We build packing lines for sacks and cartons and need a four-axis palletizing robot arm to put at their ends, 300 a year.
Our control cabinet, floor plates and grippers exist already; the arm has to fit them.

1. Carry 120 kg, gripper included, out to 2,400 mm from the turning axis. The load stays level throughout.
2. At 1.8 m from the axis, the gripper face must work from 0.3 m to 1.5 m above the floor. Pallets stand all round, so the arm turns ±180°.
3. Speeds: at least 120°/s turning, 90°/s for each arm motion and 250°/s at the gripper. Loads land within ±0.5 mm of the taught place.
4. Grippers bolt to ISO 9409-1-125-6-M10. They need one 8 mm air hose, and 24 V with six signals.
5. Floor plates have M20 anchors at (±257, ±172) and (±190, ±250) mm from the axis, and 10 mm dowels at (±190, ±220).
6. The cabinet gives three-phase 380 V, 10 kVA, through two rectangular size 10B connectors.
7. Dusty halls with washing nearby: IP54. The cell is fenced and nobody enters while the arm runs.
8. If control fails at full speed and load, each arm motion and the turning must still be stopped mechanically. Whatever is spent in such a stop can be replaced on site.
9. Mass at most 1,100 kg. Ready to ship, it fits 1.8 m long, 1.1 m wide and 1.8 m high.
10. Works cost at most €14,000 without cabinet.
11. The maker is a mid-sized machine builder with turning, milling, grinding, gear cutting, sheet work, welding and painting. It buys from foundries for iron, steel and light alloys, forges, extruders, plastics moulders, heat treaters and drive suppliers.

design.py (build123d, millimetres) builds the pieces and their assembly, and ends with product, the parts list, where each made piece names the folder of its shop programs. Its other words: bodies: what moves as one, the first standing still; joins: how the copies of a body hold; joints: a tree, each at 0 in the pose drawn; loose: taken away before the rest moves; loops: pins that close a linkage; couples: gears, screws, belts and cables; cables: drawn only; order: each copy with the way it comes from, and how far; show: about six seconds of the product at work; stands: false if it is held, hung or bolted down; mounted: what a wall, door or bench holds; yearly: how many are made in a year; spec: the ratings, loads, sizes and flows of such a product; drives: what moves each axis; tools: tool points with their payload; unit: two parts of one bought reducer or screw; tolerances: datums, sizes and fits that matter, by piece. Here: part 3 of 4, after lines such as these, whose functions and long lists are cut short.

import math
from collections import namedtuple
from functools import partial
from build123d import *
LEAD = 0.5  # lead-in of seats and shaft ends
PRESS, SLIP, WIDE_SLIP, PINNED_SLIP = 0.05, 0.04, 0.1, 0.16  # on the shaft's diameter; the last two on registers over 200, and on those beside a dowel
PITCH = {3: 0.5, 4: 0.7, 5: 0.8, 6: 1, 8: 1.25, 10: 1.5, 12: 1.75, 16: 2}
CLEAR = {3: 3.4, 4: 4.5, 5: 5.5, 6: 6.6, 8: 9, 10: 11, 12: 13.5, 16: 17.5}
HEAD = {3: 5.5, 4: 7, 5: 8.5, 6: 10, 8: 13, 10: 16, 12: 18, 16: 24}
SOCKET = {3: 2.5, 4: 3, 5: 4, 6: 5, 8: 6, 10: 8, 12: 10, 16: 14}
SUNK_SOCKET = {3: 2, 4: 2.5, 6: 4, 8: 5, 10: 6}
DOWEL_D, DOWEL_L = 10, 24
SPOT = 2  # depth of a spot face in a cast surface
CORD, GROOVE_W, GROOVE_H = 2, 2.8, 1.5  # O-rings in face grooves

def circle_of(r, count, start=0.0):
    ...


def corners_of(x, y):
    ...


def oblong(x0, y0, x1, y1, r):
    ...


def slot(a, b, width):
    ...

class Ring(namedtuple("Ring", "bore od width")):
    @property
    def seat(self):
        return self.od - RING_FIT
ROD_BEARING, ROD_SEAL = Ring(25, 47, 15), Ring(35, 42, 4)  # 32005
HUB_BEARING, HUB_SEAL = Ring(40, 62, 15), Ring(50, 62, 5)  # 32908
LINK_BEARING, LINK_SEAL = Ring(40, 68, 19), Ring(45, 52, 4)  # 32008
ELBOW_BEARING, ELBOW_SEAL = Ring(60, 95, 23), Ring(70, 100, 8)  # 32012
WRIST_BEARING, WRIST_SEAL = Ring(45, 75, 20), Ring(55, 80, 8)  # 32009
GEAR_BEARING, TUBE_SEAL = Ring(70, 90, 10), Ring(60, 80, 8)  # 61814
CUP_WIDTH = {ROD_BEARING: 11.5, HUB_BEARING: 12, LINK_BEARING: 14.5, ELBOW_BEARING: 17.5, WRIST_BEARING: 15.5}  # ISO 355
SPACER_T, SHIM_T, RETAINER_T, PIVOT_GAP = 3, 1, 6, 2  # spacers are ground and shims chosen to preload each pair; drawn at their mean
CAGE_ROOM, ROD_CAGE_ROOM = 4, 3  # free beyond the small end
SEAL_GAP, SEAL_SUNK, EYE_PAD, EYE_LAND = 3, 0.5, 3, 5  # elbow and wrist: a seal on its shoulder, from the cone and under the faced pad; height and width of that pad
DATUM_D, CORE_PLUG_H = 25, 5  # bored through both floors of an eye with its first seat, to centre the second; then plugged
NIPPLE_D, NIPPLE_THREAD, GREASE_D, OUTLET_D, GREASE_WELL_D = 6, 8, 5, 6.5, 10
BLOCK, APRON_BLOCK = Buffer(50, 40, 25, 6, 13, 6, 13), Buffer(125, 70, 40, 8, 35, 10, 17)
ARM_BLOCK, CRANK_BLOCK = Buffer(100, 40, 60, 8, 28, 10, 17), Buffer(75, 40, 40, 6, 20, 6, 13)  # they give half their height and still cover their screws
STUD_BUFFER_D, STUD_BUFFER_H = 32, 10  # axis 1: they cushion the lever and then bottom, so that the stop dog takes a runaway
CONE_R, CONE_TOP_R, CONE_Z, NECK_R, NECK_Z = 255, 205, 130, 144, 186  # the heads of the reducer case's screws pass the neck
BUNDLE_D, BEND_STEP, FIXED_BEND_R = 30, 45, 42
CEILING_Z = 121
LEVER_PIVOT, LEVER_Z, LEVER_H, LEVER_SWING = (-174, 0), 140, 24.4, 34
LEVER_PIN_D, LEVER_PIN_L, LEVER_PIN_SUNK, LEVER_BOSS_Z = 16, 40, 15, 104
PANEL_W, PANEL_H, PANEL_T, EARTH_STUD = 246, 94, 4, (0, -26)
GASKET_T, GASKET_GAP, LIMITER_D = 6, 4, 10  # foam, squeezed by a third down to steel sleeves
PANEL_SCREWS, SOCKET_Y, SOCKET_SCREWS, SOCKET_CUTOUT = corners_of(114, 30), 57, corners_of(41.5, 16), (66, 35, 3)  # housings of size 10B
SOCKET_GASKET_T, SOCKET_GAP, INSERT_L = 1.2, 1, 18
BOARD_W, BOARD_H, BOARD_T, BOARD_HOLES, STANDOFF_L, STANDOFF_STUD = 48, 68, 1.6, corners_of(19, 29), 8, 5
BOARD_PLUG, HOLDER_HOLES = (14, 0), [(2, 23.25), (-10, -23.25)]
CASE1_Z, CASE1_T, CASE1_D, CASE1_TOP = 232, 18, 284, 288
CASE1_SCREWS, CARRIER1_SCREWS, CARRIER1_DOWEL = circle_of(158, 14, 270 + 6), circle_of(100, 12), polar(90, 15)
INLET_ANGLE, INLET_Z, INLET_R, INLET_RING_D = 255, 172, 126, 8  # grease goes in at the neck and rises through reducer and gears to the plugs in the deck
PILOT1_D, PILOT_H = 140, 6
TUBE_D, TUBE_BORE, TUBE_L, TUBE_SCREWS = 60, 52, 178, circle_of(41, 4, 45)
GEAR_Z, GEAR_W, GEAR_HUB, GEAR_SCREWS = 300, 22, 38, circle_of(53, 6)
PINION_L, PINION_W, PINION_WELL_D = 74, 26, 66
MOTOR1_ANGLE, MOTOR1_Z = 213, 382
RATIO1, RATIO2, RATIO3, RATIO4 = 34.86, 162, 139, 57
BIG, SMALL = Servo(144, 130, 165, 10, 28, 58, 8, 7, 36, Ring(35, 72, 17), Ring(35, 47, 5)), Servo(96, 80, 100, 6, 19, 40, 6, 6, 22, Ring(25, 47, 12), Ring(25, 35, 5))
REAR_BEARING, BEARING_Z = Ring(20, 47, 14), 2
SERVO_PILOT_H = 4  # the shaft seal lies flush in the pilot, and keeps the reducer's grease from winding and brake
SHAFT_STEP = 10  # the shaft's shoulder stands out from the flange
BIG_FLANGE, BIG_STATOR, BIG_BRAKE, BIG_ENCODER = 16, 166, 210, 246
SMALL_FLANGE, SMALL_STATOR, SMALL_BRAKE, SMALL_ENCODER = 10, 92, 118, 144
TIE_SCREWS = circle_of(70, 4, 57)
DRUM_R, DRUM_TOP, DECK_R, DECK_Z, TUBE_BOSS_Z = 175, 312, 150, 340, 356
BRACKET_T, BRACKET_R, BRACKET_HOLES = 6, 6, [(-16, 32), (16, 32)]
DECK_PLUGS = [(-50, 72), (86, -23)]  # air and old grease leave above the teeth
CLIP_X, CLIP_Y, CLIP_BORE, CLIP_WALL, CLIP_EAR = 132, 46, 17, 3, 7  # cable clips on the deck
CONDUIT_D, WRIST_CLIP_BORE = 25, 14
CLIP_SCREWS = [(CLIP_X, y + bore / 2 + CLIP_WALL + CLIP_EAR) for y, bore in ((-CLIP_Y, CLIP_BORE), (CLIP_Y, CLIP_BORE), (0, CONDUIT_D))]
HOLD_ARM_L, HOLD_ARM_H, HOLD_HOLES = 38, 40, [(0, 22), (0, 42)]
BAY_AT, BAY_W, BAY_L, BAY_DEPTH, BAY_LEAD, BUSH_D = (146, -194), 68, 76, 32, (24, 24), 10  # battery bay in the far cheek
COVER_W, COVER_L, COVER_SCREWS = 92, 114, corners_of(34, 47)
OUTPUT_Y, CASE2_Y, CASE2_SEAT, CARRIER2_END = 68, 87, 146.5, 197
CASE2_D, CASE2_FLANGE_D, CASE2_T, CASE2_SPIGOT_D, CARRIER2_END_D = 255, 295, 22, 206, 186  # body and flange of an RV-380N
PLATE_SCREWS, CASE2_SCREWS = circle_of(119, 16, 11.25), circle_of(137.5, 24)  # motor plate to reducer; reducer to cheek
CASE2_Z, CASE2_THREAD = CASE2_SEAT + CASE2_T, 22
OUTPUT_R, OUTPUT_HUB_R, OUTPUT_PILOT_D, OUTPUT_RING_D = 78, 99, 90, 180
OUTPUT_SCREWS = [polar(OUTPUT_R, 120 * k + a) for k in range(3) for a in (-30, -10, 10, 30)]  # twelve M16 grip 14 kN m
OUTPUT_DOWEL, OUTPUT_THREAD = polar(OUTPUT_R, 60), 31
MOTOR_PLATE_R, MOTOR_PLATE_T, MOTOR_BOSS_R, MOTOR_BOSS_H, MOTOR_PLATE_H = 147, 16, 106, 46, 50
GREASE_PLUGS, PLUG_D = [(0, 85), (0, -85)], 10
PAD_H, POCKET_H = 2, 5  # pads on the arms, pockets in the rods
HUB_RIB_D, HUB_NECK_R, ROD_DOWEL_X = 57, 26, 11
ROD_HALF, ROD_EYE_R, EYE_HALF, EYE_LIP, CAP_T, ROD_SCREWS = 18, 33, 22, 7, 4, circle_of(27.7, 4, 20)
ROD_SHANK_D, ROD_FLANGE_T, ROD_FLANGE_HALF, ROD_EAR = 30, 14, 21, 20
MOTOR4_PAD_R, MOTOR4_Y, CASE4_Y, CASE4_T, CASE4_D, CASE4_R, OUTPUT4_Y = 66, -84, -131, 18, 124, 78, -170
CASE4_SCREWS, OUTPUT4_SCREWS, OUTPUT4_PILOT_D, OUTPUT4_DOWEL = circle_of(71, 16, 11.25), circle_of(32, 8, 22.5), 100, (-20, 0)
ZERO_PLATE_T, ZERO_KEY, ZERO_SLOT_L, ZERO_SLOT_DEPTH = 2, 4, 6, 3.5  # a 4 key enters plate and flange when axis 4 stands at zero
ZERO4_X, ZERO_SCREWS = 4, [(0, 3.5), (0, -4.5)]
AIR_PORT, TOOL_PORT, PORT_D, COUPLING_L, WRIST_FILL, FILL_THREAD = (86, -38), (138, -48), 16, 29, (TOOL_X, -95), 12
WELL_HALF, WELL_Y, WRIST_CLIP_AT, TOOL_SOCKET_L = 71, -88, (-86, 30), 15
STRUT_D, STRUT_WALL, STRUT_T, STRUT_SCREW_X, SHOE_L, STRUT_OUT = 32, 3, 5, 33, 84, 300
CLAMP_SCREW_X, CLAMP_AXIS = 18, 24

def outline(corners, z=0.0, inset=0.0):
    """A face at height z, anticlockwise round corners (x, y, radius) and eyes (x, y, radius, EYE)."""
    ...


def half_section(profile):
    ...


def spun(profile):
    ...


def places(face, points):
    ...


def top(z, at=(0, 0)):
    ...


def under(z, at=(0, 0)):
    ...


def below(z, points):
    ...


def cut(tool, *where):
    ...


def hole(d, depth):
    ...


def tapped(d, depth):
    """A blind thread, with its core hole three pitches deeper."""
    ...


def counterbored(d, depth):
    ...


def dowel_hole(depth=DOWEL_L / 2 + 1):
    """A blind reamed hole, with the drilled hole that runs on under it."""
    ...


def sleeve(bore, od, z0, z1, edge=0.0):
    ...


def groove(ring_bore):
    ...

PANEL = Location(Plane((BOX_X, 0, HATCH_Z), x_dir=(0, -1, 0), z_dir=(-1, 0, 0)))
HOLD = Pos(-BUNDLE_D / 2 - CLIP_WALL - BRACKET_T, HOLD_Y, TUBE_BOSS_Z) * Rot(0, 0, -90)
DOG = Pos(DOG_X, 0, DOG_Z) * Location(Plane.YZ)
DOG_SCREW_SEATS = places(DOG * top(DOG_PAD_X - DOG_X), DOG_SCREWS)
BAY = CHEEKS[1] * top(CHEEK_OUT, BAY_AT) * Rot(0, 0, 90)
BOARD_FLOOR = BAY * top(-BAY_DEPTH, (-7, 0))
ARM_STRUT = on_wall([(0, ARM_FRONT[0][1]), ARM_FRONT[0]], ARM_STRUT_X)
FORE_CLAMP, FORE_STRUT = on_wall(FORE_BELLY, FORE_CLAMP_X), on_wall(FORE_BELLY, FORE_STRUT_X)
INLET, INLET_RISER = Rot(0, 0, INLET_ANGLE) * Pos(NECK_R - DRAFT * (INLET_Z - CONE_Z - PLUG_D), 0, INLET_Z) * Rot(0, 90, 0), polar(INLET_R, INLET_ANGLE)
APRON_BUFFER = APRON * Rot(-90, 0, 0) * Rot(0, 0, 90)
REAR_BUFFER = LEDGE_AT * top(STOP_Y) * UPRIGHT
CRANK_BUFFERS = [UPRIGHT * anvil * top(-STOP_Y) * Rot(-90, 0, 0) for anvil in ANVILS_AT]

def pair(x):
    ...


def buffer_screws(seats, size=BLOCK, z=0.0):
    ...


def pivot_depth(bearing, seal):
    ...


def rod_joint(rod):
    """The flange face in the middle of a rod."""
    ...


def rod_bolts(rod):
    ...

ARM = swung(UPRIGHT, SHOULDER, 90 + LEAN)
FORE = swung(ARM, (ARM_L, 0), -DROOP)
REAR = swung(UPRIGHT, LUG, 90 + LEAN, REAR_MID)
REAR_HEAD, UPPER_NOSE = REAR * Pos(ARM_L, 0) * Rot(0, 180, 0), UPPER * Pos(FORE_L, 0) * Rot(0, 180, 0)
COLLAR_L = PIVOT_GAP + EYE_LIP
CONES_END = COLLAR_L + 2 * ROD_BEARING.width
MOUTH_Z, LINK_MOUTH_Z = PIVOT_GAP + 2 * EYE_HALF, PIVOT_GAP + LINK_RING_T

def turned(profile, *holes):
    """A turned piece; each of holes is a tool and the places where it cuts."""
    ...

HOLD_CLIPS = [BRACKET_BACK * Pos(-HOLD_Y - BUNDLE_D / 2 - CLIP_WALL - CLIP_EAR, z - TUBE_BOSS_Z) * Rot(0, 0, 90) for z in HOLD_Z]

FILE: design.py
def make_battery_board():
    with BuildPart() as board:
        with BuildSketch():
            Rectangle(BOARD_W, BOARD_H)
            with Locations(*BOARD_HOLES):
                Circle(3.2 / 2, mode=Mode.SUBTRACT)
            with Locations(*HOLDER_HOLES):
                Circle(2.6 / 2, mode=Mode.SUBTRACT)
        extrude(amount=BOARD_T)
    return board.part


def make_strut_shoe():
    """Its open slots slide under two screw heads on an arm."""
    with BuildPart() as shoe:
        with BuildSketch():
            RectangleRounded(SHOE_L, 42, 3)
            with Locations(*((x, -20) for x, _ in pair(STRUT_SCREW_X))):
                SlotCenterToCenter(40, CLEAR[6], rotation=90, mode=Mode.SUBTRACT)
        extrude(amount=STRUT_T)
    return shoe.part


STRUT_SHOES = [ARM * ARM_STRUT, FORE * FORE_STRUT]
STRUT_ENDS = [shoe * top(STRUT_T) for shoe in STRUT_SHOES]
STRUT = Location(Plane(STRUT_ENDS[0].position, x_dir=(0, 1, 0), z_dir=STRUT_ENDS[1].position - STRUT_ENDS[0].position))
STRUT_CUTS = [Plane(STRUT.inverse() * end) for end in STRUT_ENDS]


def make_strut_tube():
    with BuildPart() as tube:
        revolve(half_section(sleeve(STRUT_D - 2 * STRUT_WALL, STRUT_D, -10, STRUT_CUTS[1].origin.Z + 10)), Axis.Z)
        for mitre in STRUT_CUTS:
            split(bisect_by=mitre)
    return tube.part


# ---- Bought units; a servo stands on its mounting face, shaft toward -z


def block(x0, y0, x1, y1, r, z0, z1):
    return Solid.extrude(outline(oblong(x0, y0, x1, y1, r), z0), (0, 0, z1 - z0))


def servo_screws(servo):
    return circle_of(servo.circle / 2, 4, 45)


def servo_body(servo, z0, z1):
    """A length of the frame, its corners fluted for the key that drives the flange screws."""
    with BuildPart() as body:
        with BuildSketch(Plane.XY.offset(z0)) as section:
            Rectangle(servo.size - 6, servo.size - 6)
            with Locations(*corners_of(servo.size / 2, servo.size / 2)):
                flute = servo.size - servo.circle / math.sqrt(2) + HEAD[servo.screw] + 4
                RectangleRounded(flute, flute, 9, mode=Mode.SUBTRACT)
            fillet([v for v in section.vertices() if max(abs(v.X), abs(v.Y)) > servo.size / 2 - 4], 4)
        extrude(amount=z1 - z0)
    return body.part


def servo_stator(servo, flange, length):
    half = servo.size / 2
    with BuildPart() as stator:
        add([block(-half, -half, half, half, servo.size / 9, 0, flange), servo_body(servo, flange, length), hole(servo.pilot - SLIP, SERVO_PILOT_H)])
        cut(hole(0.6 * servo.size + 1, length - flange - 6), top(length))
        cut(hole(servo.bearing.bore + 1, 2 * flange + 10), top(flange + 6))
        cut(race_groove(servo.bearing), top(BEARING_Z))
        cut(race_groove(servo.seal), top(-SERVO_PILOT_H))
        cut(hole(CLEAR[servo.screw], flange), *places(top(flange), servo_screws(servo)))
        cut(groove(servo.pilot + 4), under(0))
    return stator.part


def key_place(servo):
    return Location(Plane((servo.shaft / 2 + 3 - servo.key_h, 0, -(servo.reach + SHAFT_STEP) / 2), x_dir=(0, 0, 1), z_dir=(1, 0, 0)))


def make_key(servo=BIG):
    with BuildPart() as key:
        with BuildSketch():
            SlotOverall(servo.key_l, servo.key_w)
        extrude(amount=servo.key_h)
    return key.part


def servo_rotor(servo, flange, length, end, thread):
    shaft, step, core = (servo.shaft - SLIP) / 2, servo.bearing.bore / 2, 0.3 * servo.size
    return turned([(0, -servo.reach), (shaft, -servo.reach, 1), (shaft, -SHAFT_STEP), (step, -SHAFT_STEP), (step, flange + 7), (core, flange + 7), (core, length - 1),
                   (10, length - 1), (10, end - 12), (0, end - 12)], (tapped(thread, 19), [under(-servo.reach)]), (make_key(servo), [key_place(servo)]))


POWER_SOCKET = Location(Plane((49, -80, 145), x_dir=(0, 0, -1), z_dir=(1, 0, 0)))
ENCODER_SOCKET = Location(Plane((0, -66, 228), x_dir=(1, 0, 0), z_dir=(0, -1, 0)))
WRIST_SOCKETS = [top(SMALL_ENCODER, (x, 68)) for x in (-22, 4)]
SOCKET_L = 10


def make_big_stator():
    with BuildPart() as stator:
        add(servo_stator(BIG, BIG_FLANGE, BIG_STATOR))
        add([block(-49, -96, 49, -60, 3, 80, BIG_STATOR), POWER_SOCKET * top(SOCKET_L) * hole(23, SOCKET_L)])  # terminal box
        cut(block(-1.2, 67.5, 1.2, 72, 1, BIG_FLANGE + 4, BIG_STATOR - 4), *(Pos(x, 0) for x in range(-36, 37, 9)))  # cooling flutes
        cut(block(-1.2, -72, 1.2, -67.5, 1, BIG_FLANGE + 4, 76), *(Pos(*at) for at in pair(19)))
    return stator.part


def make_big_rotor():
    return servo_rotor(BIG, BIG_FLANGE, BIG_STATOR, BIG_ENCODER, 8)


def make_big_brake():
    with BuildPart() as brake:
        add([servo_body(BIG, BIG_STATOR, BIG_BRAKE), block(-49, -96, 49, -60, 3, BIG_STATOR, BIG_BRAKE)])
        cut(hole(REAR_BEARING.bore + 1, BIG_BRAKE), top(BIG_BRAKE))
        cut(race_groove(REAR_BEARING), top(BIG_STATOR + BEARING_Z))
        cut(tapped(6, 18), *places(top(BIG_BRAKE), TIE_SCREWS))
    return brake.part


def make_big_encoder():
    with BuildPart() as encoder:
        revolve(half_section([(0, BIG_BRAKE), (41, BIG_BRAKE), (41, BIG_ENCODER - 4, 2), (35, BIG_ENCODER - 4), (35, BIG_ENCODER, 1), (0, BIG_ENCODER)]), Axis.Z)
        add([block(-25, -66, 25, -20, 8, BIG_BRAKE, BIG_ENCODER - 2), ENCODER_SOCKET * top(SOCKET_L) * hole(23, SOCKET_L)])
        cut(hole(21, BIG_ENCODER - BIG_BRAKE - 10), under(BIG_BRAKE))
        cut(hole(3, 3), *places(top(BIG_ENCODER), circle_of(35, 24)[-3:] + circle_of(35, 24)[:16]))  # notches round the lid
    return encoder.part


def make_small_stator():
    return servo_stator(SMALL, SMALL_FLANGE, SMALL_STATOR)


def make_small_rotor():
    return servo_rotor(SMALL, SMALL_FLANGE, SMALL_STATOR, SMALL_ENCODER, 6)


def make_small_brake():
    with BuildPart() as brake:
        add(servo_body(SMALL, SMALL_STATOR, SMALL_BRAKE))
        cut(hole(REAR_BEARING.bore + 1, SMALL_BRAKE), top(SMALL_BRAKE))
        cut(race_groove(REAR_BEARING), top(SMALL_STATOR + BEARING_Z))
    return brake.part


def make_small_encoder():
    with BuildPart() as encoder:
        revolve(half_section([(0, SMALL_BRAKE), (32, SMALL_BRAKE), (32, SMALL_ENCODER, 2), (0, SMALL_ENCODER)]), Axis.Z)
        add([block(-16, 20, 16, 60, 3, SMALL_BRAKE, SMALL_ENCODER - 4), block(-60, 56, 18, 80, 3, SMALL_BRAKE + 2, SMALL_ENCODER)])
        add([socket * top(SOCKET_L) * hole(15, SOCKET_L) for socket in WRIST_SOCKETS])
        cut(hole(21, SMALL_ENCODER - SMALL_BRAKE - 10), under(SMALL_BRAKE))
    return encoder.part


def make_angle_plug():
    with BuildPart() as plug:
        revolve(half_section([(11.5, 0), (14, 0), (14, 14), (12, 14), (12, 38, 4), (0, 38), (0, SOCKET_L), (11.5, SOCKET_L)]), Axis.Z)
        add(Pos(0, 0, 24) * Rot(0, 90, 0) * spun([(0, 0), (9, 0), (9, 24), (10, 24), (10, 36, 2), (0, 36)]))
    return plug.part


def make_encoder_plug():
    ribs = [point for z in range(6, 40, 8) for point in ((16, z), (14, z + 2), (16, z + 4))]
    return turned([(11.5, 0), (16, 0), *ribs, (16, 64, 7), (0, 64), (0, SOCKET_L), (11.5, SOCKET_L)])


def make_wrist_plug():
    return turned([(7.5, 0), (10, 0), (10, 14), (8, 14), (6, 26), (0, 26), (0, SOCKET_L), (7.5, SOCKET_L)])


MAIN1, MAIN2, MAIN4 = Ring(236, 264, 16), Ring(200, 236, 18), Ring(104, 116, 8)  # main bearings inside the reducers
MAIN1_Z, MAIN2_Z, MAIN4_Z = (220, 268), (90, 126), (-32, 12)


def race_groove(main):
    return spun(sleeve(main.bore, main.od, 0, main.width))


def make_unit_bearing(main=MAIN1):
    return turned(sleeve(main.bore + 0.06, main.od, 0, main.width, 0.5))


def make_base_case():
    inner, foot = MAIN1.bore / 2 + 2, CASE1_Z - CASE1_T
    return turned([(inner, foot), (172, foot, 1), (172, CASE1_Z, 0.5), ((CASE1_D - WIDE_SLIP) / 2, CASE1_Z), ((CASE1_D - WIDE_SLIP) / 2, CASE1_Z + 34, 1), (135, CASE1_Z + 34),
                   (135, CASE1_TOP, 1), (inner, CASE1_TOP)], (hole(CLEAR[16], CASE1_T), places(top(CASE1_Z), CASE1_SCREWS)),
                  (groove(CASE1_D + 4), [top(CASE1_Z)]), (race_groove(MAIN1), [top(z) for z in MAIN1_Z]))


def make_base_carrier():
    pilot, skirt, end = (PILOT1_D - PINNED_SLIP) / 2, CASE1_Z - CASE1_T - 0.5, NECK_Z - PILOT_H
    return turned([(TUBE_D / 2, end, LEAD), (pilot, end, 1), (pilot, NECK_Z), (144, NECK_Z), (144, skirt), (MAIN1.bore / 2, skirt), (MAIN1.bore / 2, CASE1_TOP), (43.1, CASE1_TOP),
                   (43.1, 259.5), (33, 259.5), (33, 200), (TUBE_D / 2, 200)], (tapped(16, 30), below(NECK_Z, CARRIER1_SCREWS)),
                  (tapped(6, 13), below(end, TUBE_SCREWS)), (groove(PILOT1_D + 10), [under(NECK_Z)]), (groove(TUBE_D + 5), [under(end)]),
                  (dowel_hole(), [under(NECK_Z, CARRIER1_DOWEL)]), (groove(INLET_RING_D), [under(NECK_Z, INLET_RISER)]),
                  (hole(GREASE_D, 120), [Rot(0, 0, INLET_ANGLE) * under(NECK_Z, (INLET_R, 0)) * Rot(0, 26, 0) * top(2)]))  # the grease's way through the discs


def make_base_sun():
    return turned([(31, -40), (43, -40), (43, -10), (61, -10), (61, 0), (40 - SLIP / 2, 0), (40 - SLIP / 2, 3, LEAD), (31, 3)], (hole(6, 10), places(top(0), GEAR_SCREWS)))


def make_arm_case():
    inner, lip, body, spigot = MAIN2.bore / 2 + 1, CARRIER2_END_D / 2 + 2, (CASE2_D - WIDE_SLIP) / 2, (CASE2_SPIGOT_D - SLIP) / 2
    return turned([(inner, CASE2_Y), (body, CASE2_Y, 1), (body, CASE2_SEAT), (CASE2_FLANGE_D / 2, CASE2_SEAT, LEAD), (CASE2_FLANGE_D / 2, CASE2_Z),
                   (spigot, CASE2_Z), (spigot, CASE2_Z + PILOT_H, 1), (lip, CASE2_Z + PILOT_H), (lip, CASE2_Z - 5), (inner, CASE2_Z - 5)],
                  (counterbored(10, CASE2_T), places(top(CASE2_Z), CASE2_SCREWS)), (hole(10, 18), places(top(CASE2_Z), PLATE_SCREWS)),
                  (groove(CASE2_SPIGOT_D + 10), [top(CASE2_Z)]), (race_groove(MAIN2), [top(z) for z in MAIN2_Z]))


def make_arm_carrier():
    pilot, end = (OUTPUT_PILOT_D - PINNED_SLIP) / 2, OUTPUT_Y - PILOT_H
    return turned([(0, end), (pilot, end, 1), (pilot, OUTPUT_Y), (MAIN2.bore / 2, OUTPUT_Y), (MAIN2.bore / 2, CASE2_Z - 6), (CARRIER2_END_D / 2, CASE2_Z - 6),
                   (CARRIER2_END_D / 2, CARRIER2_END, 1), (23, CARRIER2_END), (23, 156), (18, 156), (18, 106), (0, 106)],
                  (counterbored(16, CARRIER2_END - OUTPUT_Y), places(top(CARRIER2_END), OUTPUT_SCREWS)), (dowel_hole(), [under(OUTPUT_Y, OUTPUT_DOWEL)]),
                  (groove(OUTPUT_RING_D), [under(OUTPUT_Y)]))


def input_gear(servo, sleeve_r, gear_r, length, screw):
    """The reducer's input gear, bored and keyed for its servo."""
    floor = -servo.reach - 1
    with BuildPart() as gear:
        revolve(half_section([(servo.shaft / 2, -SHAFT_STEP), (servo.shaft / 2, floor), (CLEAR[screw] / 2, floor), (CLEAR[screw] / 2, floor - 9), (HEAD[screw] / 2 + 1, floor - 9),
                              (HEAD[screw] / 2 + 1, -length), (gear_r, -length, 1), (gear_r, floor - 3), (sleeve_r, floor - 3), (sleeve_r, -SHAFT_STEP)]), Axis.Z)
        with Locations(top(floor)):
            Box(servo.shaft / 2 + 3.3, servo.key_w, servo.reach, align=(Align.MIN, Align.CENTER, Align.MIN), mode=Mode.SUBTRACT)
    return gear.part


def make_arm_input():
    return input_gear(BIG, 22, 17, 108, 8)


def make_wrist_input():
    return input_gear(SMALL, 16, 11, 70, 6)

OUTPUT4_Z = OUTPUT4_Y - 3 - CASE4_Y
ZERO_PLATE = Location(Plane((ZERO4_X, 1 - CASE4_R, -CASE4_T / 2), x_dir=(1, 0, 0), z_dir=(0, -1, 0)))
WRIST_DRAIN = Location(Plane((0, CASE4_R - 1, -CASE4_T / 2), x_dir=(1, 0, 0), z_dir=(0, 1, 0)))


def make_wrist_case():
    inner, spigot = MAIN4.bore / 2 + 1, (CASE4_D - SLIP) / 2
    return turned([(inner, -37), (65, -37, 1), (65, -CASE4_T), (CASE4_R, -CASE4_T, 0.5), (CASE4_R, 0, 0.5), (spigot, 0), (spigot, 23, 1), (inner, 23)],
                  (hole(CLEAR[6], CASE4_T), places(top(0), CASE4_SCREWS)), (groove(CASE4_D + 3), [top(0)]), (race_groove(MAIN4), [top(z) for z in MAIN4_Z]),
                  (hole(44, 2), [ZERO_PLATE * top(2), WRIST_DRAIN * top(2)]), (tapped(4, 9), places(ZERO_PLATE, ZERO_SCREWS)), (hole(PLUG_D, 25), [WRIST_DRAIN]))


def make_wrist_carrier():
    pilot = (OUTPUT4_PILOT_D - WIDE_SLIP) / 2
    return turned([(0, OUTPUT4_Z), (pilot, OUTPUT4_Z, LEAD), (pilot, -38), (MAIN4.bore / 2, -38), (MAIN4.bore / 2, 25), (17, 25), (17, 2), (12, 2), (12, -27), (0, -27)],
                  (tapped(8, 17), below(OUTPUT4_Z, OUTPUT4_SCREWS)), (dowel_hole(), [under(OUTPUT4_Z, OUTPUT4_DOWEL)]))


def make_zero_plate():
    """Index for zeroing axis 4."""
    with BuildPart() as plate:
        extrude(outline(oblong(-9, -22, 9, 8, 2)), ZERO_PLATE_T)
        cut(hole(CLEAR[4], ZERO_PLATE_T), *places(top(ZERO_PLATE_T), ZERO_SCREWS))
        extrude(outline(slot((0, -30), (0, ZERO_SLOT_L - 22 - ZERO_KEY / 2), ZERO_KEY)), ZERO_PLATE_T, mode=Mode.SUBTRACT)
    return plate.part


def make_cone(size=ROD_BEARING):
    """Inner ring of a tapered roller bearing with its rollers, small end down."""
    bore, od, width = size
    return turned([(bore / 2, 0, 0.6), ((bore + od) / 4, 0), ((bore + 3 * od) / 8, width), (bore / 2, width, 0.6)])


def make_cup(size=ROD_BEARING):
    (bore, od, width), cup = size, CUP_WIDTH[size]
    small = (bore + od) / 4 + 0.02
    return turned([(small, 0), (od / 2, 0, 0.6), (od / 2, cup, 0.6), (small + (od - bore) / 8 * cup / width, cup)])


def make_inner_ring(size=GEAR_BEARING):
    return turned(sleeve(size.bore, (2 * size.bore + size.od) / 3, 0, size.width, 0.5))


def make_outer_ring(size=GEAR_BEARING):
    return turned(sleeve((2 * size.bore + size.od) / 3 + 0.06, size.od, 0, size.width, 0.5))


def make_lip_seal(size=ROD_SEAL):
    bore, od, width = size
    return turned([(bore / 2, 0.5), (bore / 2 + 1, 0), (od / 2, 0, 0.3), (od / 2, width), (bore / 2 + 1, width), (bore / 2, 2)])


def make_o_ring(bore=134):
    with BuildPart() as ring:
        Torus((bore + CORD) / 2, CORD / 2)
    return ring.part


def hexagon(across, depth):
    return Solid.extrude(Face(Wire.make_polygon(circle_of(across / math.sqrt(3), 6))), (0, 0, -depth))


def make_cap_screw(d=8, length=25):
    return turned([(0, -length), (d / 2, -length, min(0.6, d / 10)), (d / 2, 0), (HEAD[d] / 2, 0), (HEAD[d] / 2, d, d / 10), (0, d)], (hexagon(SOCKET[d], 0.55 * d), [top(d)]))


def make_sunk_screw(d=8, length=20):
    return turned([(0, -length), (d / 2, -length, d / 10), (d / 2, -0.62 * d), (1.12 * d, 0), (0, 0)], (hexagon(SUNK_SOCKET[d], 0.44 * d), [top(0)]))


def make_shoulder_screw():
    shank = LEVER_PIN_D / 2 - 0.025
    return turned([(0, -17), (6, -17, 0.6), (6, 0), (shank, 0), (shank, LEVER_PIN_L), (12, LEVER_PIN_L), (12, LEVER_PIN_L + 11, 1), (0, LEVER_PIN_L + 11)],
                  (hexagon(8, 6), [top(LEVER_PIN_L + 11)]))


def make_dowel():
    return turned([(0, 0), (DOWEL_D / 2, 0, 1), (DOWEL_D / 2, DOWEL_L, 1), (0, DOWEL_L)])


def make_grease_plug():
    return turned([(0, -10), (PLUG_D / 2, -10, 0.6), (PLUG_D / 2, 0), (8.5, 0), (8.5, 5, 1), (0, 5)], (hexagon(6, 4), [top(5)]))


def make_neck_plug():
    return turned([(0, -8), (PLUG_D / 2, -8, 0.6), (PLUG_D / 2, 0), (0, 0)], (hexagon(5, 4), [top(0)]))


def make_core_plug():
    r = (DATUM_D + PRESS) / 2
    return turned([(0, -CORE_PLUG_H), (r, -CORE_PLUG_H, 0.8), (r, 0), (r - 1, 0), (r - 1, 1 - CORE_PLUG_H), (0, 1 - CORE_PLUG_H)])


def make_grease_nipple():
    with BuildPart() as nipple:
        add([hole(NIPPLE_D, 6), top(3) * hexagon(7, 3)])
        cut(spun([(0, 0), (2.5, 0), (0, -2)]), top(3))
    return nipple.part


def make_stud_buffer():
    return turned([(0, -20), (4, -20, 0.6), (4, 0), (STUD_BUFFER_D / 2, 0), (STUD_BUFFER_D / 2, STUD_BUFFER_H, 1), (0, STUD_BUFFER_H)])


def make_block_buffer(size=BLOCK):
    with BuildPart() as buffer:
        with BuildSketch():
            RectangleRounded(size.length, size.width, 3)
        extrude(amount=size.height)
        chamfer(buffer.edges().group_by(Axis.Z)[-1], 1)
        cut(hole(HEAD[size.screw] + 1, size.height - size.seat) + hole(CLEAR[size.screw], size.height), *buffer_screws([top(size.height)], size))
    return buffer.part


def make_gasket_sleeve():
    return turned(sleeve(6.4, LIMITER_D, 0, GASKET_GAP))


def make_cable_bush():
    return turned(sleeve(2.8, BUSH_D + 0.8, -8, 0, 0.6))


def clip_axis(bore):
    """The middle of a clip's loop, seen from its screw; the leads run along x."""
    return Pos(0, -bore / 2 - CLIP_WALL - CLIP_EAR, bore / 2 + CLIP_WALL)


def make_cable_clip(bore=CLIP_BORE):
    axis = clip_axis(bore)
    with BuildPart() as clip:
        add([block(-7.5, axis.position.Y, 7.5, 7, 2, 0, 1), axis * Rot(0, 90, 0) * spun(sleeve(bore, bore + 2 * CLIP_WALL - 0.4, -7.5, 7.5, 1))])
        cut(hole(CLEAR[6], 1), top(1))
    return clip.part


def make_earth_nut():
    with BuildPart() as nut:
        add([top(5.2) * hexagon(10, 5.2), top(7) * hole(9.4, 2)])
        cut(hole(6, 7), top(7))
    return nut.part


def make_socket_housing():
    """Bulkhead housing of size 10B with its insert and locking lever."""
    with BuildPart() as housing:
        add([block(-46.5, -21.5, 46.5, 21.5, 4, SOCKET_GAP, 4), block(-36.5, -21, 36.5, 21, 5, 4, 22), block(-32, -17, 32, 17, 3, -INSERT_L, SOCKET_GAP)])
        cut(block(-33, -17.5, 33, 17.5, 3, -8, 0), top(22))
        cut(hole(3, 6), *(top(14, (x, y)) for x in range(-25, 26, 10) for y in (-12, -4, 4, 12)))
        cut(hole(CLEAR[4], 4), *places(top(4), SOCKET_SCREWS))
        add([block(-30, 20, 30, 26, 2, 10, 24), block(-14, 21, 14, 27, 2, 22, 38)])
    return housing.part


def make_socket_gasket():
    with BuildPart() as gasket:
        with BuildSketch():
            RectangleRounded(93, 43, 4)
            RectangleRounded(*SOCKET_CUTOUT, mode=Mode.SUBTRACT)
            with Locations(*SOCKET_SCREWS):
                Circle(CLEAR[4] / 2, mode=Mode.SUBTRACT)
        extrude(amount=SOCKET_GASKET_T)
    return gasket.part


def make_standoff():
    with BuildPart() as standoff:
        add([top(STANDOFF_L) * hexagon(5.5, STANDOFF_L), hole(3, STANDOFF_STUD)])
        cut(hole(3, 6), top(STANDOFF_L))
    return standoff.part


def make_cable_clamp():
    """Its hinged lid shuts on the conduit, with a rib in one of the corrugations; drawn shut"""
    with BuildPart() as clamp:
        add(block(-25, -7, 25, 7, 3, 0, 10))
        add(Pos(0, 0, CLAMP_AXIS) * Rot(0, 90, 0) * spun(sleeve(CONDUIT_D, CONDUIT_D + 7, -9, 9, 1)))
        cut(hole(6, 10), *places(top(10), pair(CLAMP_SCREW_X)))
    return clamp.part


def make_air_coupling():
    """A collet at each end; the inner release ring stands clear of the wall."""
    with BuildPart() as coupling:
        add([hole(PORT_D, COUPLING_L - 4), top(7) * hexagon(19, 7), top(11) * hole(13, COUPLING_L + 11)])
        cut(hole(8, 17) + hole(6, COUPLING_L), top(11), under(-COUPLING_L))
    return coupling.part


def make_tool_socket():
    with BuildPart() as socket:
        add([hole(PORT_D, SOCKET_L), hole(8, TOOL_SOCKET_L), top(4) * hexagon(19, 4), top(15) * hole(14, 11)])
        cut(spun(sleeve(8.2, 12, -9, 0)), top(15))
    return socket.part


# ---- Pieces list

ORANGE, BLACK, IRON, S235, C45, CRMO, CASE_STEEL = "#e9581f paint", "black paint", "ductile iron", "mild steel S235", "steel C45", "alloy steel 42CrMo4", "case-hardening steel 16MnCr5"
S355, WEAR_STEEL = "structural steel S355", "wear steel 450 HB"
SHIM_STEEL, ACETAL, RED = "steel DC01", "acetal (POM)", "#c8401a plastic"
BIG_SERVO = "AC servo motor 400 V 5.5 kW 26 N m, top speed 3000 rpm, with shaft seal, 24 V brake 40 N m, PTC thermal protector and 23-bit multiturn absolute encoder"
SMALL_SERVO = "AC servo motor 400 V 1.5 kW 4.8 N m, 3000 rpm, with shaft seal, 24 V brake 8 N m, PTC thermal protector and 23-bit multiturn absolute encoder"
BASE_REDUCER = "hollow cycloidal reducer RV-200C, ratio 34.86, with main bearings"
ARM_REDUCER, CRANK_REDUCER = (f"cycloidal reducer RV-380N, ratio {ratio}, 3724 N m, 9310 N m at start and stop, with main bearings" for ratio in (RATIO2, RATIO3))
WRIST_REDUCER = "cycloidal reducer RV type, ratio 57, 412 N m, with main bearings"


def made(material, finish, *names):
    return {name: {"folder": name.lower().replace(" ", "_"), "material": material, "finish": finish} for name in names}


def bought(name, finish, grams, *threads, material="steel"):
    return {"bought": name, "finish": finish, "material": material, "grams": grams, "threads": [t for group in threads for t in group]}


def threads(d, length, where, male=False, pitch=None):
    return [{"male": male, "d": d, "pitch": pitch or PITCH[d], "from": list(p.position), "to": list((p * top(-length)).position)} for p in where]


def screw(size, finish="blackened steel"):
    return {"bought": size, "finish": finish}


def roller_bearing(name, number, grams):
    return {f"{name} {ring}": bought(f"tapered roller bearing {number}", "steel", round(share * grams)) for ring, share in (("cone", 0.65), ("cup", 0.35))}


def arm_reducer(kind, name):
    return {f"{kind} reducer case": bought(name, ORANGE, 11500, threads(10, 18, places(top(CASE2_Z), PLATE_SCREWS))), f"{kind} reducer carrier": bought(name, "steel", 26800),
            f"{kind} reducer input gear": bought(name, "steel", 630), f"{kind} reducer main bearing": bought(name, "steel", 1740)}


def block_buffer(size, grams):
    return bought(f"polyurethane block buffer {size.length}x{size.width}x{size.height}, 92 Shore A, on a bonded steel plate", RED, grams, material="TPU")


def lip_seal(size):
    return bought(f"radial shaft seal NBR {size.bore}x{size.od}x{size.width}", "black rubber", round((size.od ** 2 - size.bore ** 2) * size.width / 700), material="rubber NBR")


PIECES = {
    **made(IRON, ORANGE, "Base", "Turret", "Motor plate", "Lower arm", "Crank", "Drive link", "Forearm", "Triangle", "Wrist housing",
           "Rear rod foot", "Rear rod head", "Upper rod tail", "Upper rod nose"),
    **made(CRMO, ORANGE, "Rod pin", "Link pin", "Elbow shaft", "Elbow pin", "Wrist pin"),
    **made(CRMO, "blackened steel", "Tool flange"),
    **made(C45, ORANGE, "Rod cap", "Hub cap", "Link ring", "Link retainer"),
    **made(C45, "blackened steel", "Rod retainer", "Hub retainer", "Rod spacer", "Hub spacer", "Cup spacer", "Cable tube"),
    **made(ACETAL, "black plastic", "Tube liner"),
    **made(C45, "zinc steel", "Guide sleeve"),
    **made(CASE_STEEL, "steel", "Centre gear", "Pinion"),
    **made(S235, BLACK, "Foot tab", "Foot tube", "Foot cap", "Foot gusset", "Connector plate", "Strut shoe", "Strut tube", "Zero plate", "Stop bracket", "Harness bracket"),
    **made(S235, ORANGE, "Battery cover"),
    **made(S355, ORANGE, "Stop dog"),
    **made(WEAR_STEEL, ORANGE, "Stop lever"),
    **made(SHIM_STEEL, "blackened steel", "Elbow shim", "Wrist shim"),
    **made("foam", "black rubber", "Gasket", "Battery gasket"),  # closed-cell
    **made("rubber NBR", "black rubber", "Harness grommet"),
    **made("FR4", "green plastic", "Battery board"),
    "Servo stator": bought(BIG_SERVO, BLACK, 15000, threads(23, SOCKET_L, [POWER_SOCKET * top(SOCKET_L)], True, 1)),
    "Servo rotor": bought(BIG_SERVO, "steel", 6800, threads(8, 19, [under(-BIG.reach)])),
    "Servo brake": bought(BIG_SERVO, BLACK, 4700, threads(6, 18, places(top(BIG_BRAKE), TIE_SCREWS))),
    "Servo encoder": bought(BIG_SERVO, BLACK, 500, threads(23, SOCKET_L, [ENCODER_SOCKET * top(SOCKET_L)], True, 1), material="aluminium"),
    "Servo front bearing": bought(BIG_SERVO, "steel", 290),
    "Servo rear bearing": bought(BIG_SERVO, "steel", 105),
    "Servo shaft seal": bought(BIG_SERVO, "black rubber", 7, material="rubber NBR"),
    "Wrist servo stator": bought(SMALL_SERVO, BLACK, 3100),
    "Wrist servo rotor": bought(SMALL_SERVO, "steel", 1600, threads(6, 19, [under(-SMALL.reach)])),
    "Wrist servo brake": bought(SMALL_SERVO, BLACK, 1000),
    "Wrist servo encoder": bought(SMALL_SERVO, BLACK, 300, threads(15, SOCKET_L, [s * top(SOCKET_L) for s in WRIST_SOCKETS], True, 1), material="aluminium"),
    "Wrist servo front bearing": bought(SMALL_SERVO, "steel", 80),
    "Wrist servo rear bearing": bought(SMALL_SERVO, "steel", 105),
    "Wrist servo shaft seal": bought(SMALL_SERVO, "black rubber", 4, material="rubber NBR"),
    "Base reducer case": bought(BASE_REDUCER, ORANGE, 10700),
    "Base reducer carrier": bought(BASE_REDUCER, ORANGE, 36000, threads(16, 30, below(NECK_Z, CARRIER1_SCREWS)), threads(6, 13, below(NECK_Z - PILOT_H, TUBE_SCREWS))),
    "Base reducer sun": bought(BASE_REDUCER, "steel", 1400, threads(6, 10, places(top(0), GEAR_SCREWS))),
    "Base reducer main bearing": bought(BASE_REDUCER, "steel", 1300),
    **arm_reducer("Arm", ARM_REDUCER),
    **arm_reducer("Crank", CRANK_REDUCER),
    "Wrist reducer case": bought(WRIST_REDUCER, ORANGE, 2300, threads(4, 9, places(ZERO_PLATE, ZERO_SCREWS)), threads(PLUG_D, 14, [WRIST_DRAIN])),
    "Wrist reducer carrier": bought(WRIST_REDUCER, "steel", 4000, threads(8, 17, below(OUTPUT4_Z, OUTPUT4_SCREWS))),
    "Wrist reducer input gear": bought(WRIST_REDUCER, "steel", 190),
    "Wrist reducer main bearing": bought(WRIST_REDUCER, "steel", 120),
    **roller_bearing("Rod bearing", "32005 25x47x15", 115),
    **roller_bearing("Hub bearing", "32908 40x62x15", 160),
    **roller_bearing("Link bearing", "32008 40x68x19", 280),
    **roller_bearing("Elbow bearing", "32012 60x95x23", 600),
    **roller_bearing("Wrist bearing", "32009 45x75x20", 340),
    "Gear bearing inner ring": bought("ball bearing 61814-2RS 70x90x10", "steel", 50),
    "Gear bearing outer ring": bought("ball bearing 61814-2RS 70x90x10", "steel", 90),
    "Rod seal": lip_seal(ROD_SEAL), "Hub seal": lip_seal(HUB_SEAL), "Link seal": lip_seal(LINK_SEAL),
    "Elbow seal": lip_seal(ELBOW_SEAL), "Wrist seal": lip_seal(WRIST_SEAL), "Tube seal": lip_seal(TUBE_SEAL),
    "Servo key": bought("parallel key DIN 6885 A 8x7x36", "steel", 15),
    "Wrist servo key": bought("parallel key DIN 6885 A 6x6x22", "steel", 6),
    "Grease plug": bought("screw plug M10 with sealing collar", "zinc steel", 14, threads(PLUG_D, 10, [top(0)], True)),
    "Neck plug": bought("headless screw plug M10x8 with thread sealant", ORANGE, 4, threads(PLUG_D, 8, [top(0)], True)),
    "Grease nipple": bought("flush grease nipple DIN 3405 M6", ORANGE, 2, threads(NIPPLE_D, 6, [top(0)], True)),
    "Stud buffer": bought(f"polyurethane stop buffer {STUD_BUFFER_D}x{STUD_BUFFER_H}, 92 Shore A, with M8 stud", RED, 28, threads(8, 20, [top(0)], True), material="TPU"),
    "Block buffer": block_buffer(BLOCK, 100), "Apron buffer": block_buffer(APRON_BLOCK, 750), "Arm buffer": block_buffer(ARM_BLOCK, 420), "Crank buffer": block_buffer(CRANK_BLOCK, 200),
    "Core plug": bought(f"core plug, cup type, {DATUM_D}x{CORE_PLUG_H}", "zinc steel", 6),
    "Gasket sleeve": bought("spacer sleeve 6.4x10x4", "zinc steel", 2),
    "Cable clip": bought(f"rubber-lined cable clip DIN 3016 {CLIP_BORE}x15", "zinc steel", 14),
    "Conduit clip": bought(f"rubber-lined cable clip DIN 3016 {CONDUIT_D}x15", "zinc steel", 18),
    "Harness clip": bought(f"rubber-lined cable clip DIN 3016 {BUNDLE_D}x15", "zinc steel", 20),
    "Wrist clip": bought(f"rubber-lined cable clip DIN 3016 {WRIST_CLIP_BORE}x15", "zinc steel", 12),
    "Cable bush": bought("rubber cable grommet 3x10x8", "black rubber", 1, material="rubber NBR"),
    "Earth nut": screw("ISO7040 M6", "zinc steel"),
    "Power socket": bought("heavy-duty modular connector 10B, 690 V, 9 poles 40 A and 12 poles 10 A", "dark grey paint", 260, material="aluminium"),
    "Signal socket": bought("heavy-duty modular connector 10B, 42 poles 160 V 10 A, with air module", "dark grey paint", 240, material="aluminium"),
    "Socket gasket": bought("NBR flange gasket for a bulkhead housing 10B", "black rubber", 2, material="rubber NBR"),
    "Power plug": bought("keyed angle plug M23, 630 V 30 A", "zinc steel", 110, threads(23, SOCKET_L, [under(0)], pitch=1), material="zinc"),
    "Signal angle plug": bought("keyed angle plug M23, 12 poles", "black plastic", 90, threads(23, SOCKET_L, [under(0)], pitch=1), material="zinc"),
    "Encoder plug": bought("keyed straight plug M23, 12 poles, with boot", "black plastic", 100, threads(23, SOCKET_L, [under(0)], pitch=1), material="aluminium"),
    "Wrist plug": bought("keyed straight plug M15, 630 V 14 A", "black plastic", 25, threads(15, SOCKET_L, [under(0)], pitch=1), material="zinc"),  # the encoder's has a signal insert
    "Cable clamp": bought(f"hinged conduit clamp {CONDUIT_D} on a tapped rail", "blackened steel", 70, threads(6, 10, below(0, pair(CLAMP_SCREW_X)))),
    "Air coupling": bought("push-in bulkhead coupling M16x1 for 8 mm hose", "zinc steel", 35, threads(PORT_D, COUPLING_L - 4, [top(0)], True, 1), material="brass"),
    "Tool socket": bought("keyed panel socket M12, 8 poles 30 V 2 A, with M16x1.5 thread", "zinc steel", 20, threads(PORT_D, SOCKET_L, [top(0)], True, 1.5), material="brass"),
    "Board standoff": bought("hexagon standoff M3x8", "brass", 2, threads(3, STANDOFF_STUD, [top(0)], True), threads(3, 6, [top(STANDOFF_L)]), material="brass"),
    "Lever screw": bought("shoulder screw ISO 7379 16x40 M12, thread lock", ORANGE, 112, threads(12, 17, [top(0)], True)),
    "Dowel": {"bought": f"ISO2338 {DOWEL_D}x{DOWEL_L}"},
}
O_RINGS = {"Base case O-ring": CASE1_D + 4, "Base carrier O-ring": PILOT1_D + 10, "Arm case O-ring": CASE2_SPIGOT_D + 10, "Wrist case O-ring": CASE4_D + 3,
           "Servo O-ring": BIG.pilot + 4, "Wrist servo O-ring": SMALL.pilot + 4, "Tube O-ring": TUBE_D + 5, "Output O-ring": OUTPUT_RING_D, "Inlet O-ring": INLET_RING_D}
# Cap screws are class 12.9; on the reducers M16 is tightened to 320 N m, M10 to 73, M8 to 37 and M6 to 15.
# Thread lock holds what turns or is short, and seals the holes that open into a grease chamber.
CAP_SCREWS = {"Base carrier screw": (16, 90), "Base case screw": (16, 45, ORANGE), "Output screw, thread lock": (16, 140), "Foot screw": (12, 30), "Arm case screw": (10, 30),
              "Motor plate screw, thread lock": (10, 20, ORANGE),
              "Servo screw, thread lock": (10, 35, "zinc steel"), "Rod flange screw": (8, 30, ORANGE), "Elbow screw, thread lock": (8, 20, ORANGE), "Screw M8x25, thread lock": (8, 25), "Screw M8x20, thread lock": (8, 20, "zinc steel"),
              "Wrist case screw": (6, 30, ORANGE), "Wrist pin screw, thread lock": (6, 20, ORANGE), "Screw M6x25, thread lock": (6, 25), "Screw M6x16": (6, 16, "zinc steel"), "Screw M6x10, thread lock": (6, 10, "zinc steel"),
              "Earth screw": (6, 16, "zinc steel"), "Arm clamp screw": (6, 25), "Link pin screw, thread lock": (6, 20, ORANGE),
              "Forearm clamp screw": (6, 20), "Screw M4x8, thread lock": (4, 8), "Board screw": (3, 6)}
SUNK_SCREWS = {"Retainer screw, thread lock": (8, 20), "Link retainer screw, thread lock": (8, 25, ORANGE), "Pinion screw, thread lock": (8, 45), "Dog screw, thread lock": (10, 100, ORANGE),
               "Rod cap screw, thread lock": (3, 12, ORANGE), "Hub cap screw, thread lock": (4, 12, ORANGE)}
PIECES |= {name: {"bought": f"ORING {bore}x{CORD}"} for name, bore in O_RINGS.items()}
PIECES |= {name: screw(f"{norm} M{d}x{length}", *finish) for norm, kinds in (("ISO4762", CAP_SCREWS), ("ISO10642", SUNK_SCREWS)) for name, (d, length, *finish) in kinds.items()}


# ---- Where each copy goes, in the order of assembly

PLACES, BODIES, JOINS, WAYS = {name: [] for name in PIECES}, {"base": []}, [], {}
UP, DOWN, NEAR, FAR = (0, 0, 1), (0, 0, -1), (0, -1, 0), (0, 1, 0)


def fit(piece, body, *where):
    """Places copies of a piece on a body, and gives their names."""
    names = [f"{piece}-{len(PLACES[piece]) + k + 1}" for k in range(len(where))]
    PLACES[piece] += where
    BODIES.setdefault(body, []).extend(names)
    WAYS.update(zip(names, map(out_of, where)))
    return names


def out_of(place):
    return tuple(round(v, 6) + 0 for v in Plane(place).z_dir)


def put(names, travel, way=None):
    """A step; the copies come along their own z unless a way is given."""
    return {"put": names, "from": list(way or WAYS[names[0]]), "travel": travel}


def group(name, steps, travel, way):
    """Builds the steps aside, then puts them in as one."""
    return [{"group": name, "steps": [{"put": steps[0]["put"]} if "put" in steps[0] else steps[0], *steps[1:]]}, put(["@" + name], travel, way)]


def joined(names, host, how="press"):
    JOINS.extend([name, host, how] for name in names)
    return names


def bearing(kind, place, pin_body, eye_body, eye):
    return fit(f"{kind} bearing cone", pin_body, place) + joined(fit(f"{kind} bearing cup", eye_body, place), eye)


def bearing_pair(kind, spacer, first, width, pin_body, eye_body, eye):
    """Two tapered roller bearings face to face, loaded from the mouth of an eye; the spacer that preloads them lies last, under the cap."""
    way = out_of(first)
    return [put(bearing(kind, first, pin_body, eye_body, eye), 60, way), put(bearing(kind, first * under(2 * width), pin_body, eye_body, eye), 60, way),
            put(fit(spacer, eye_body, first * top(2 * width)), 60)]


def block_buffers(body, *seats, piece="Block buffer", size=BLOCK):
    screws = {6: "Screw M6x16", 8: "Screw M8x25, thread lock"}[size.screw]
    return [step for face in seats for step in (put(fit(piece, body, face), 70), put(fit(screws, body, *buffer_screws([face], size, size.seat)), 80))]


def load_eye(mouth, pin_body, eye_body, eye):
    root = mouth * top(-MOUTH_Z)
    return [put(joined(fit("Rod seal", eye_body, root * top(PIVOT_GAP)), eye), 60),
            *bearing_pair("Rod", "Rod spacer", root * top(COLLAR_L), ROD_BEARING.width, pin_body, eye_body, eye)]


def close_eye(kind, mouth, screws, pin_body, eye_body, cones_sunk=MOUTH_Z - CONES_END):
    end = mouth * top(-cones_sunk)
    return [put(fit(f"{kind} retainer", pin_body, end), 20), put(fit("Retainer screw, thread lock", pin_body, end * top(RETAINER_T)), 25),
            put(fit(f"{kind} cap", eye_body, mouth), 20), put(fit(f"{kind} cap screw, thread lock", eye_body, *places(mouth * top(CAP_T), screws)), 20)]


def rod_pin(mouth, body, host):
    return put(joined(fit("Rod pin", body, mouth * top(-MOUTH_Z)), host), 60)


def levelling_rod(body, rod, halves, frames, mouths, pin_bodies):
    """Two halves, clocked by two dowels and screwed from the first, with the bearings in both eyes."""
    joint = frames[0] * rod_joint(rod)
    steps = [put(fit(halves[0], body, frames[0]), 0), put(joined(fit("Dowel", body, *places(joint * top(-DOWEL_L / 2), pair(ROD_DOWEL_X))), f"{halves[0]}-1"), 30),
             put(fit(halves[1], body, frames[1]), 40, out_of(joint)),
             put(fit("Rod flange screw", body, *(joint * p for p in below(-ROD_FLANGE_T, rod_bolts(rod)))), 35)]
    for half, mouth, pin_body in zip(halves, mouths, pin_bodies):
        steps += load_eye(mouth, pin_body, body, f"{half}-1")
    return group(body, steps, 150, NEAR)


def big_servo(name, face, spin, gearing, encoder_plug):
    """A large servo with its keyed gear, screwed to the turret and plugged."""
    rotor, shaft = f"{name} rotor", face * Rot(0, 0, spin)
    unit = fit("Servo stator", "turret", face) + fit("Servo rotor", rotor, shaft) + fit("Servo brake", "turret", face) + fit("Servo encoder", "turret", face)
    unit += fit("Servo front bearing", "turret", face * top(BEARING_Z)) + fit("Servo rear bearing", "turret", face * top(BIG_STATOR + BEARING_Z))
    unit += fit("Servo shaft seal", "turret", face * top(-SERVO_PILOT_H))
    steps = [put(unit, 0), put(fit("Screw M6x16", "turret", *places(face * top(BIG_BRAKE), TIE_SCREWS)), 60),  # these come fitted to the servo
             put(fit("Servo O-ring", "turret", face * under(GROOVE_H - CORD / 2)), 70), put(fit("Servo key", rotor, shaft * key_place(BIG)), 70), *gearing(rotor, shaft)]
    return [*group(f"{name} servo", steps, 130, out_of(face)), put(fit("Servo screw, thread lock", "turret", *places(face * top(BIG_FLANGE), servo_screws(BIG))), 235),
            {"put": fit("Power plug", "turret", face * POWER_SOCKET), "path": [list(Plane(face).x_dir * 11), list(Plane(face).y_dir * -60)]},
            put(fit(encoder_plug, "turret", face * ENCODER_SOCKET), 40)]


def pinion_on(rotor, shaft):
    end = -SHAFT_STEP - PINION_L
    return [put(fit("Pinion", rotor, shaft * top(end)), 60, DOWN), put(fit("Hub retainer", rotor, shaft * under(end)), 20),
            put(fit("Pinion screw, thread lock", rotor, shaft * under(end - RETAINER_T)), 60)]


def input_gear_on(kind, rotor, shaft):
    return [put(fit(f"{kind} reducer input gear", rotor, shaft), 60, out_of(shaft * under(0))), put(fit("Screw M8x25, thread lock", rotor, shaft * under(-BIG.reach - 10)), 80)]


def arm_drive(name, kind, cheek, output, body):
    """Reducer, motor plate and servo of axis 2 or 3; output is the driven link's face, on the cheek's axis."""
    carrier, plate = output * top(-OUTPUT_Y), cheek * top(CASE2_Z)
    unit = fit(f"{kind} reducer case", "turret", cheek) + fit(f"{kind} reducer carrier", body, carrier) + fit(f"{kind} reducer main bearing", "turret", *(cheek * top(z) for z in MAIN2_Z))
    bench = [put(unit, 0), put(joined(fit("Dowel", body, output * under(DOWEL_L / 2, OUTPUT_DOWEL)), unit[1]), 30), put(fit("Output O-ring", body, output * under(GROOVE_H - CORD / 2)), 30)]
    return [*group(f"{name} reducer", bench, 150, out_of(cheek)),
            put(fit("Arm case screw", "turret", *places(plate * top(-10.5), CASE2_SCREWS)), 100),
            put(fit("Output screw, thread lock", body, *places(carrier * top(CARRIER2_END - 16.5), OUTPUT_SCREWS)), 130),
            put(fit("Arm case O-ring", "turret", plate * top(CORD / 2 - GROOVE_H)), 60), put(fit("Motor plate", "turret", plate), 60),
            put(fit("Motor plate screw, thread lock", "turret", *places(plate * top(MOTOR_PLATE_T - 10.5), PLATE_SCREWS)), 100),
            put(fit("Grease plug", "turret", *places(plate * top(MOTOR_BOSS_H - SPOT), GREASE_PLUGS)), 30),
            *big_servo(name, plate * top(MOTOR_PLATE_H), 0, partial(input_gear_on, kind), "Encoder plug")]


def load_pivot(kind, size, seal, faces, pin_body, eye_body, eye):
    """Core plug, bearing and seal in each side of an arm's head; the seal's lip faces outward, so that grease lifts it."""
    steps = []
    for face in faces:
        shoulder = face * top(-pivot_depth(size, seal))
        steps += [put(joined(fit("Core plug", eye_body, shoulder * top(-CAGE_ROOM)), eye), 80), put(bearing(kind, shoulder, pin_body, eye_body, eye), 80),
                  put(joined(fit(f"{kind} seal", eye_body, face * under(-SEAL_SUNK)), eye), 60, out_of(face))]
    return steps


def flanged_pin(piece, shim, body, face, nipple):
    """A pin with its grease nipple, and with the shim that sets the preload on its shank."""
    pin = fit(piece, body, face * top(SHIM_T))
    bench = [put(pin, 0), put(fit("Grease nipple", body, face * top(SHIM_T) * nipple), 40), put(fit(shim, body, face), 90, out_of(face * under(0)))]
    return group(pin[0].lower(), bench, 100, out_of(face))


def cable_clamp(body, frame, place, wall, opening, screws):
    """A clamp that goes in through a slot of an arm and is screwed from outside."""
    inside = frame * place * under(-PAD_H - wall - 0.2)
    middle = (frame * Pos((opening[0][0] + opening[1][0]) / 2, (opening[0][1] + opening[1][1]) / 2)).position
    return [{"put": fit("Cable clamp", body, inside), "path": [list(middle - (inside * top(20.5)).position), [0, -150, 0]]},
            put(fit(screws, body, *places(frame * place, pair(CLAMP_SCREW_X))), 50)]


LUG_MOUTH, HORN_MOUTH = REAR * top(EYE_HALF), UPPER_NOSE * under(-EYE_HALF)  # their pins are pressed into the loose castings

def turret_on_base():
    sun, ring = top(GEAR_Z) * Rot(0, 0, MOTOR1_ANGLE), top(GEAR_Z + GEAR_HUB - GEAR_BEARING.width)
    unit = fit("Base reducer carrier", "base", top(0)) + fit("Base reducer case", "turret", top(0)) + fit("Base reducer sun", "centre gear", sun)
    unit += fit("Base reducer main bearing", "turret", *(top(z) for z in MAIN1_Z))
    rings = joined(fit("Gear bearing inner ring", "centre gear", ring), "Centre gear-1") + fit("Gear bearing outer ring", "turret", ring)
    tube = NECK_Z - 2 * PILOT_H
    steps = [put(unit, 0), put(fit("Centre gear", "centre gear", sun), 30), put(fit("Screw M6x25, thread lock", "centre gear", *places(sun * top(GEAR_W - 6.5), GEAR_SCREWS)), 60), put(rings, 30),
             put(fit("Base case O-ring", "turret", top(CASE1_Z + CORD / 2 - GROOVE_H)), 120),
             *group("turret casting", [put(fit("Turret", "turret", top(0)), 0), put(joined(fit("Tube seal", "turret", ring * top(GEAR_BEARING.width + 2)), "Turret-1"), 220, DOWN),
                                       rod_pin(LUG_MOUTH, "turret", "Turret-1"), put(fit("Stop dog", "turret", DOG), 160, DOWN),
                                       put(fit("Dog screw, thread lock", "turret", *DOG_SCREW_SEATS), 120)], 220, UP),
             put(fit("Base case screw", "turret", *below(CASE1_Z - CASE1_T, CASE1_SCREWS)), 120),
             put(fit("Base carrier O-ring", "base", under(NECK_Z + GROOVE_H - CORD / 2)), 60), put(fit("Tube O-ring", "base", under(NECK_Z - PILOT_H + GROOVE_H - CORD / 2)), 60),
             put(fit("Inlet O-ring", "base", under(NECK_Z + GROOVE_H - CORD / 2, INLET_RISER)), 60), put(joined(fit("Dowel", "base", under(NECK_Z + DOWEL_L / 2, CARRIER1_DOWEL)), unit[0]), 60),
             *group("base casting", [put(fit("Base", "base", top(0)), 0), put(fit("Neck plug", "base", INLET * top(-1)), 60), put(fit("Stop lever", "stop lever", LEVER), 60),
                                     put(fit("Lever screw", "base", LEVER * top(-LEVER_PIN_SUNK)), 90)], 100, DOWN),
             put(fit("Base carrier screw", "base", *below(CEILING_Z, CARRIER1_SCREWS)), 220),
             put(fit("Cable tube", "base", top(tube)), 360, DOWN), put(fit("Screw M6x16", "base", *below(tube, TUBE_SCREWS)), 200),
             put(joined(fit("Tube liner", "base", top(tube)), "Cable tube-1", "rests"), 200)]
    return [group("pedestal", steps, 0, UP)[0], {"put": ["@pedestal"]}]


PANEL_BACK = PANEL * top(GASKET_GAP)
BOARD = BOARD_FLOOR * top(STANDOFF_L)
LEVER = top(LEVER_Z, LEVER_PIVOT) * Rot(0, 0, 180)


def gasket_on(piece, body, face, screws):
    """A gasket, with the sleeves that it holds in its screw holes."""
    steps = [put(fit(piece, body, face * top((GASKET_GAP - GASKET_T) / 2)), 0), put(fit("Gasket sleeve", body, *places(face, screws)), 20)]
    return group(piece.lower(), steps, 40, out_of(face))


def turret_fittings():
    clips, grips = places(top(DECK_Z), CLIP_SCREWS), [HOLD * clip for clip in HOLD_CLIPS]
    holder = [put(fit("Harness bracket", "turret", HOLD), 0), put(fit("Harness clip", "turret", *grips), 40), put(fit("Screw M6x10, thread lock", "turret", *(grip * top(1) for grip in grips)), 50)]
    return [put(fit("Grease plug", "turret", *places(top(DECK_Z - 4), DECK_PLUGS)), 40), put(fit("Cable clip", "turret", *clips[:2]) + fit("Conduit clip", "turret", clips[2]), 40),
            put(fit("Screw M6x10, thread lock", "turret", *(clip * top(1) for clip in clips)), 50), *group("harness bracket", holder, 80, UP),
            put(fit("Screw M6x16", "turret", *places(HOLD * top(BRACKET_T), HOLD_HOLES)), 80), *block_buffers("turret", APRON_BUFFER, piece="Apron buffer", size=APRON_BLOCK),
            *block_buffers("turret", REAR_BUFFER, piece="Arm buffer", size=ARM_BLOCK), *block_buffers("turret", *CRANK_BUFFERS, piece="Crank buffer", size=CRANK_BLOCK),
            put(joined(fit("Cable bush", "turret", BAY * top(-BAY_DEPTH, BAY_LEAD)), "Turret-1"), 60),
            put(fit("Board standoff", "turret", *places(BOARD_FLOOR, BOARD_HOLES)), 60), put(fit("Battery board", "turret", BOARD), 60),
            put(fit("Board screw", "turret", *places(BOARD * top(BOARD_T), BOARD_HOLES)), 50), *gasket_on("Battery gasket", "turret", BAY, COVER_SCREWS),
            put(fit("Battery cover", "turret", BAY * top(GASKET_GAP)), 30), put(fit("Screw M6x16", "turret", *places(BAY * top(GASKET_GAP + PANEL_T), COVER_SCREWS)), 40)]
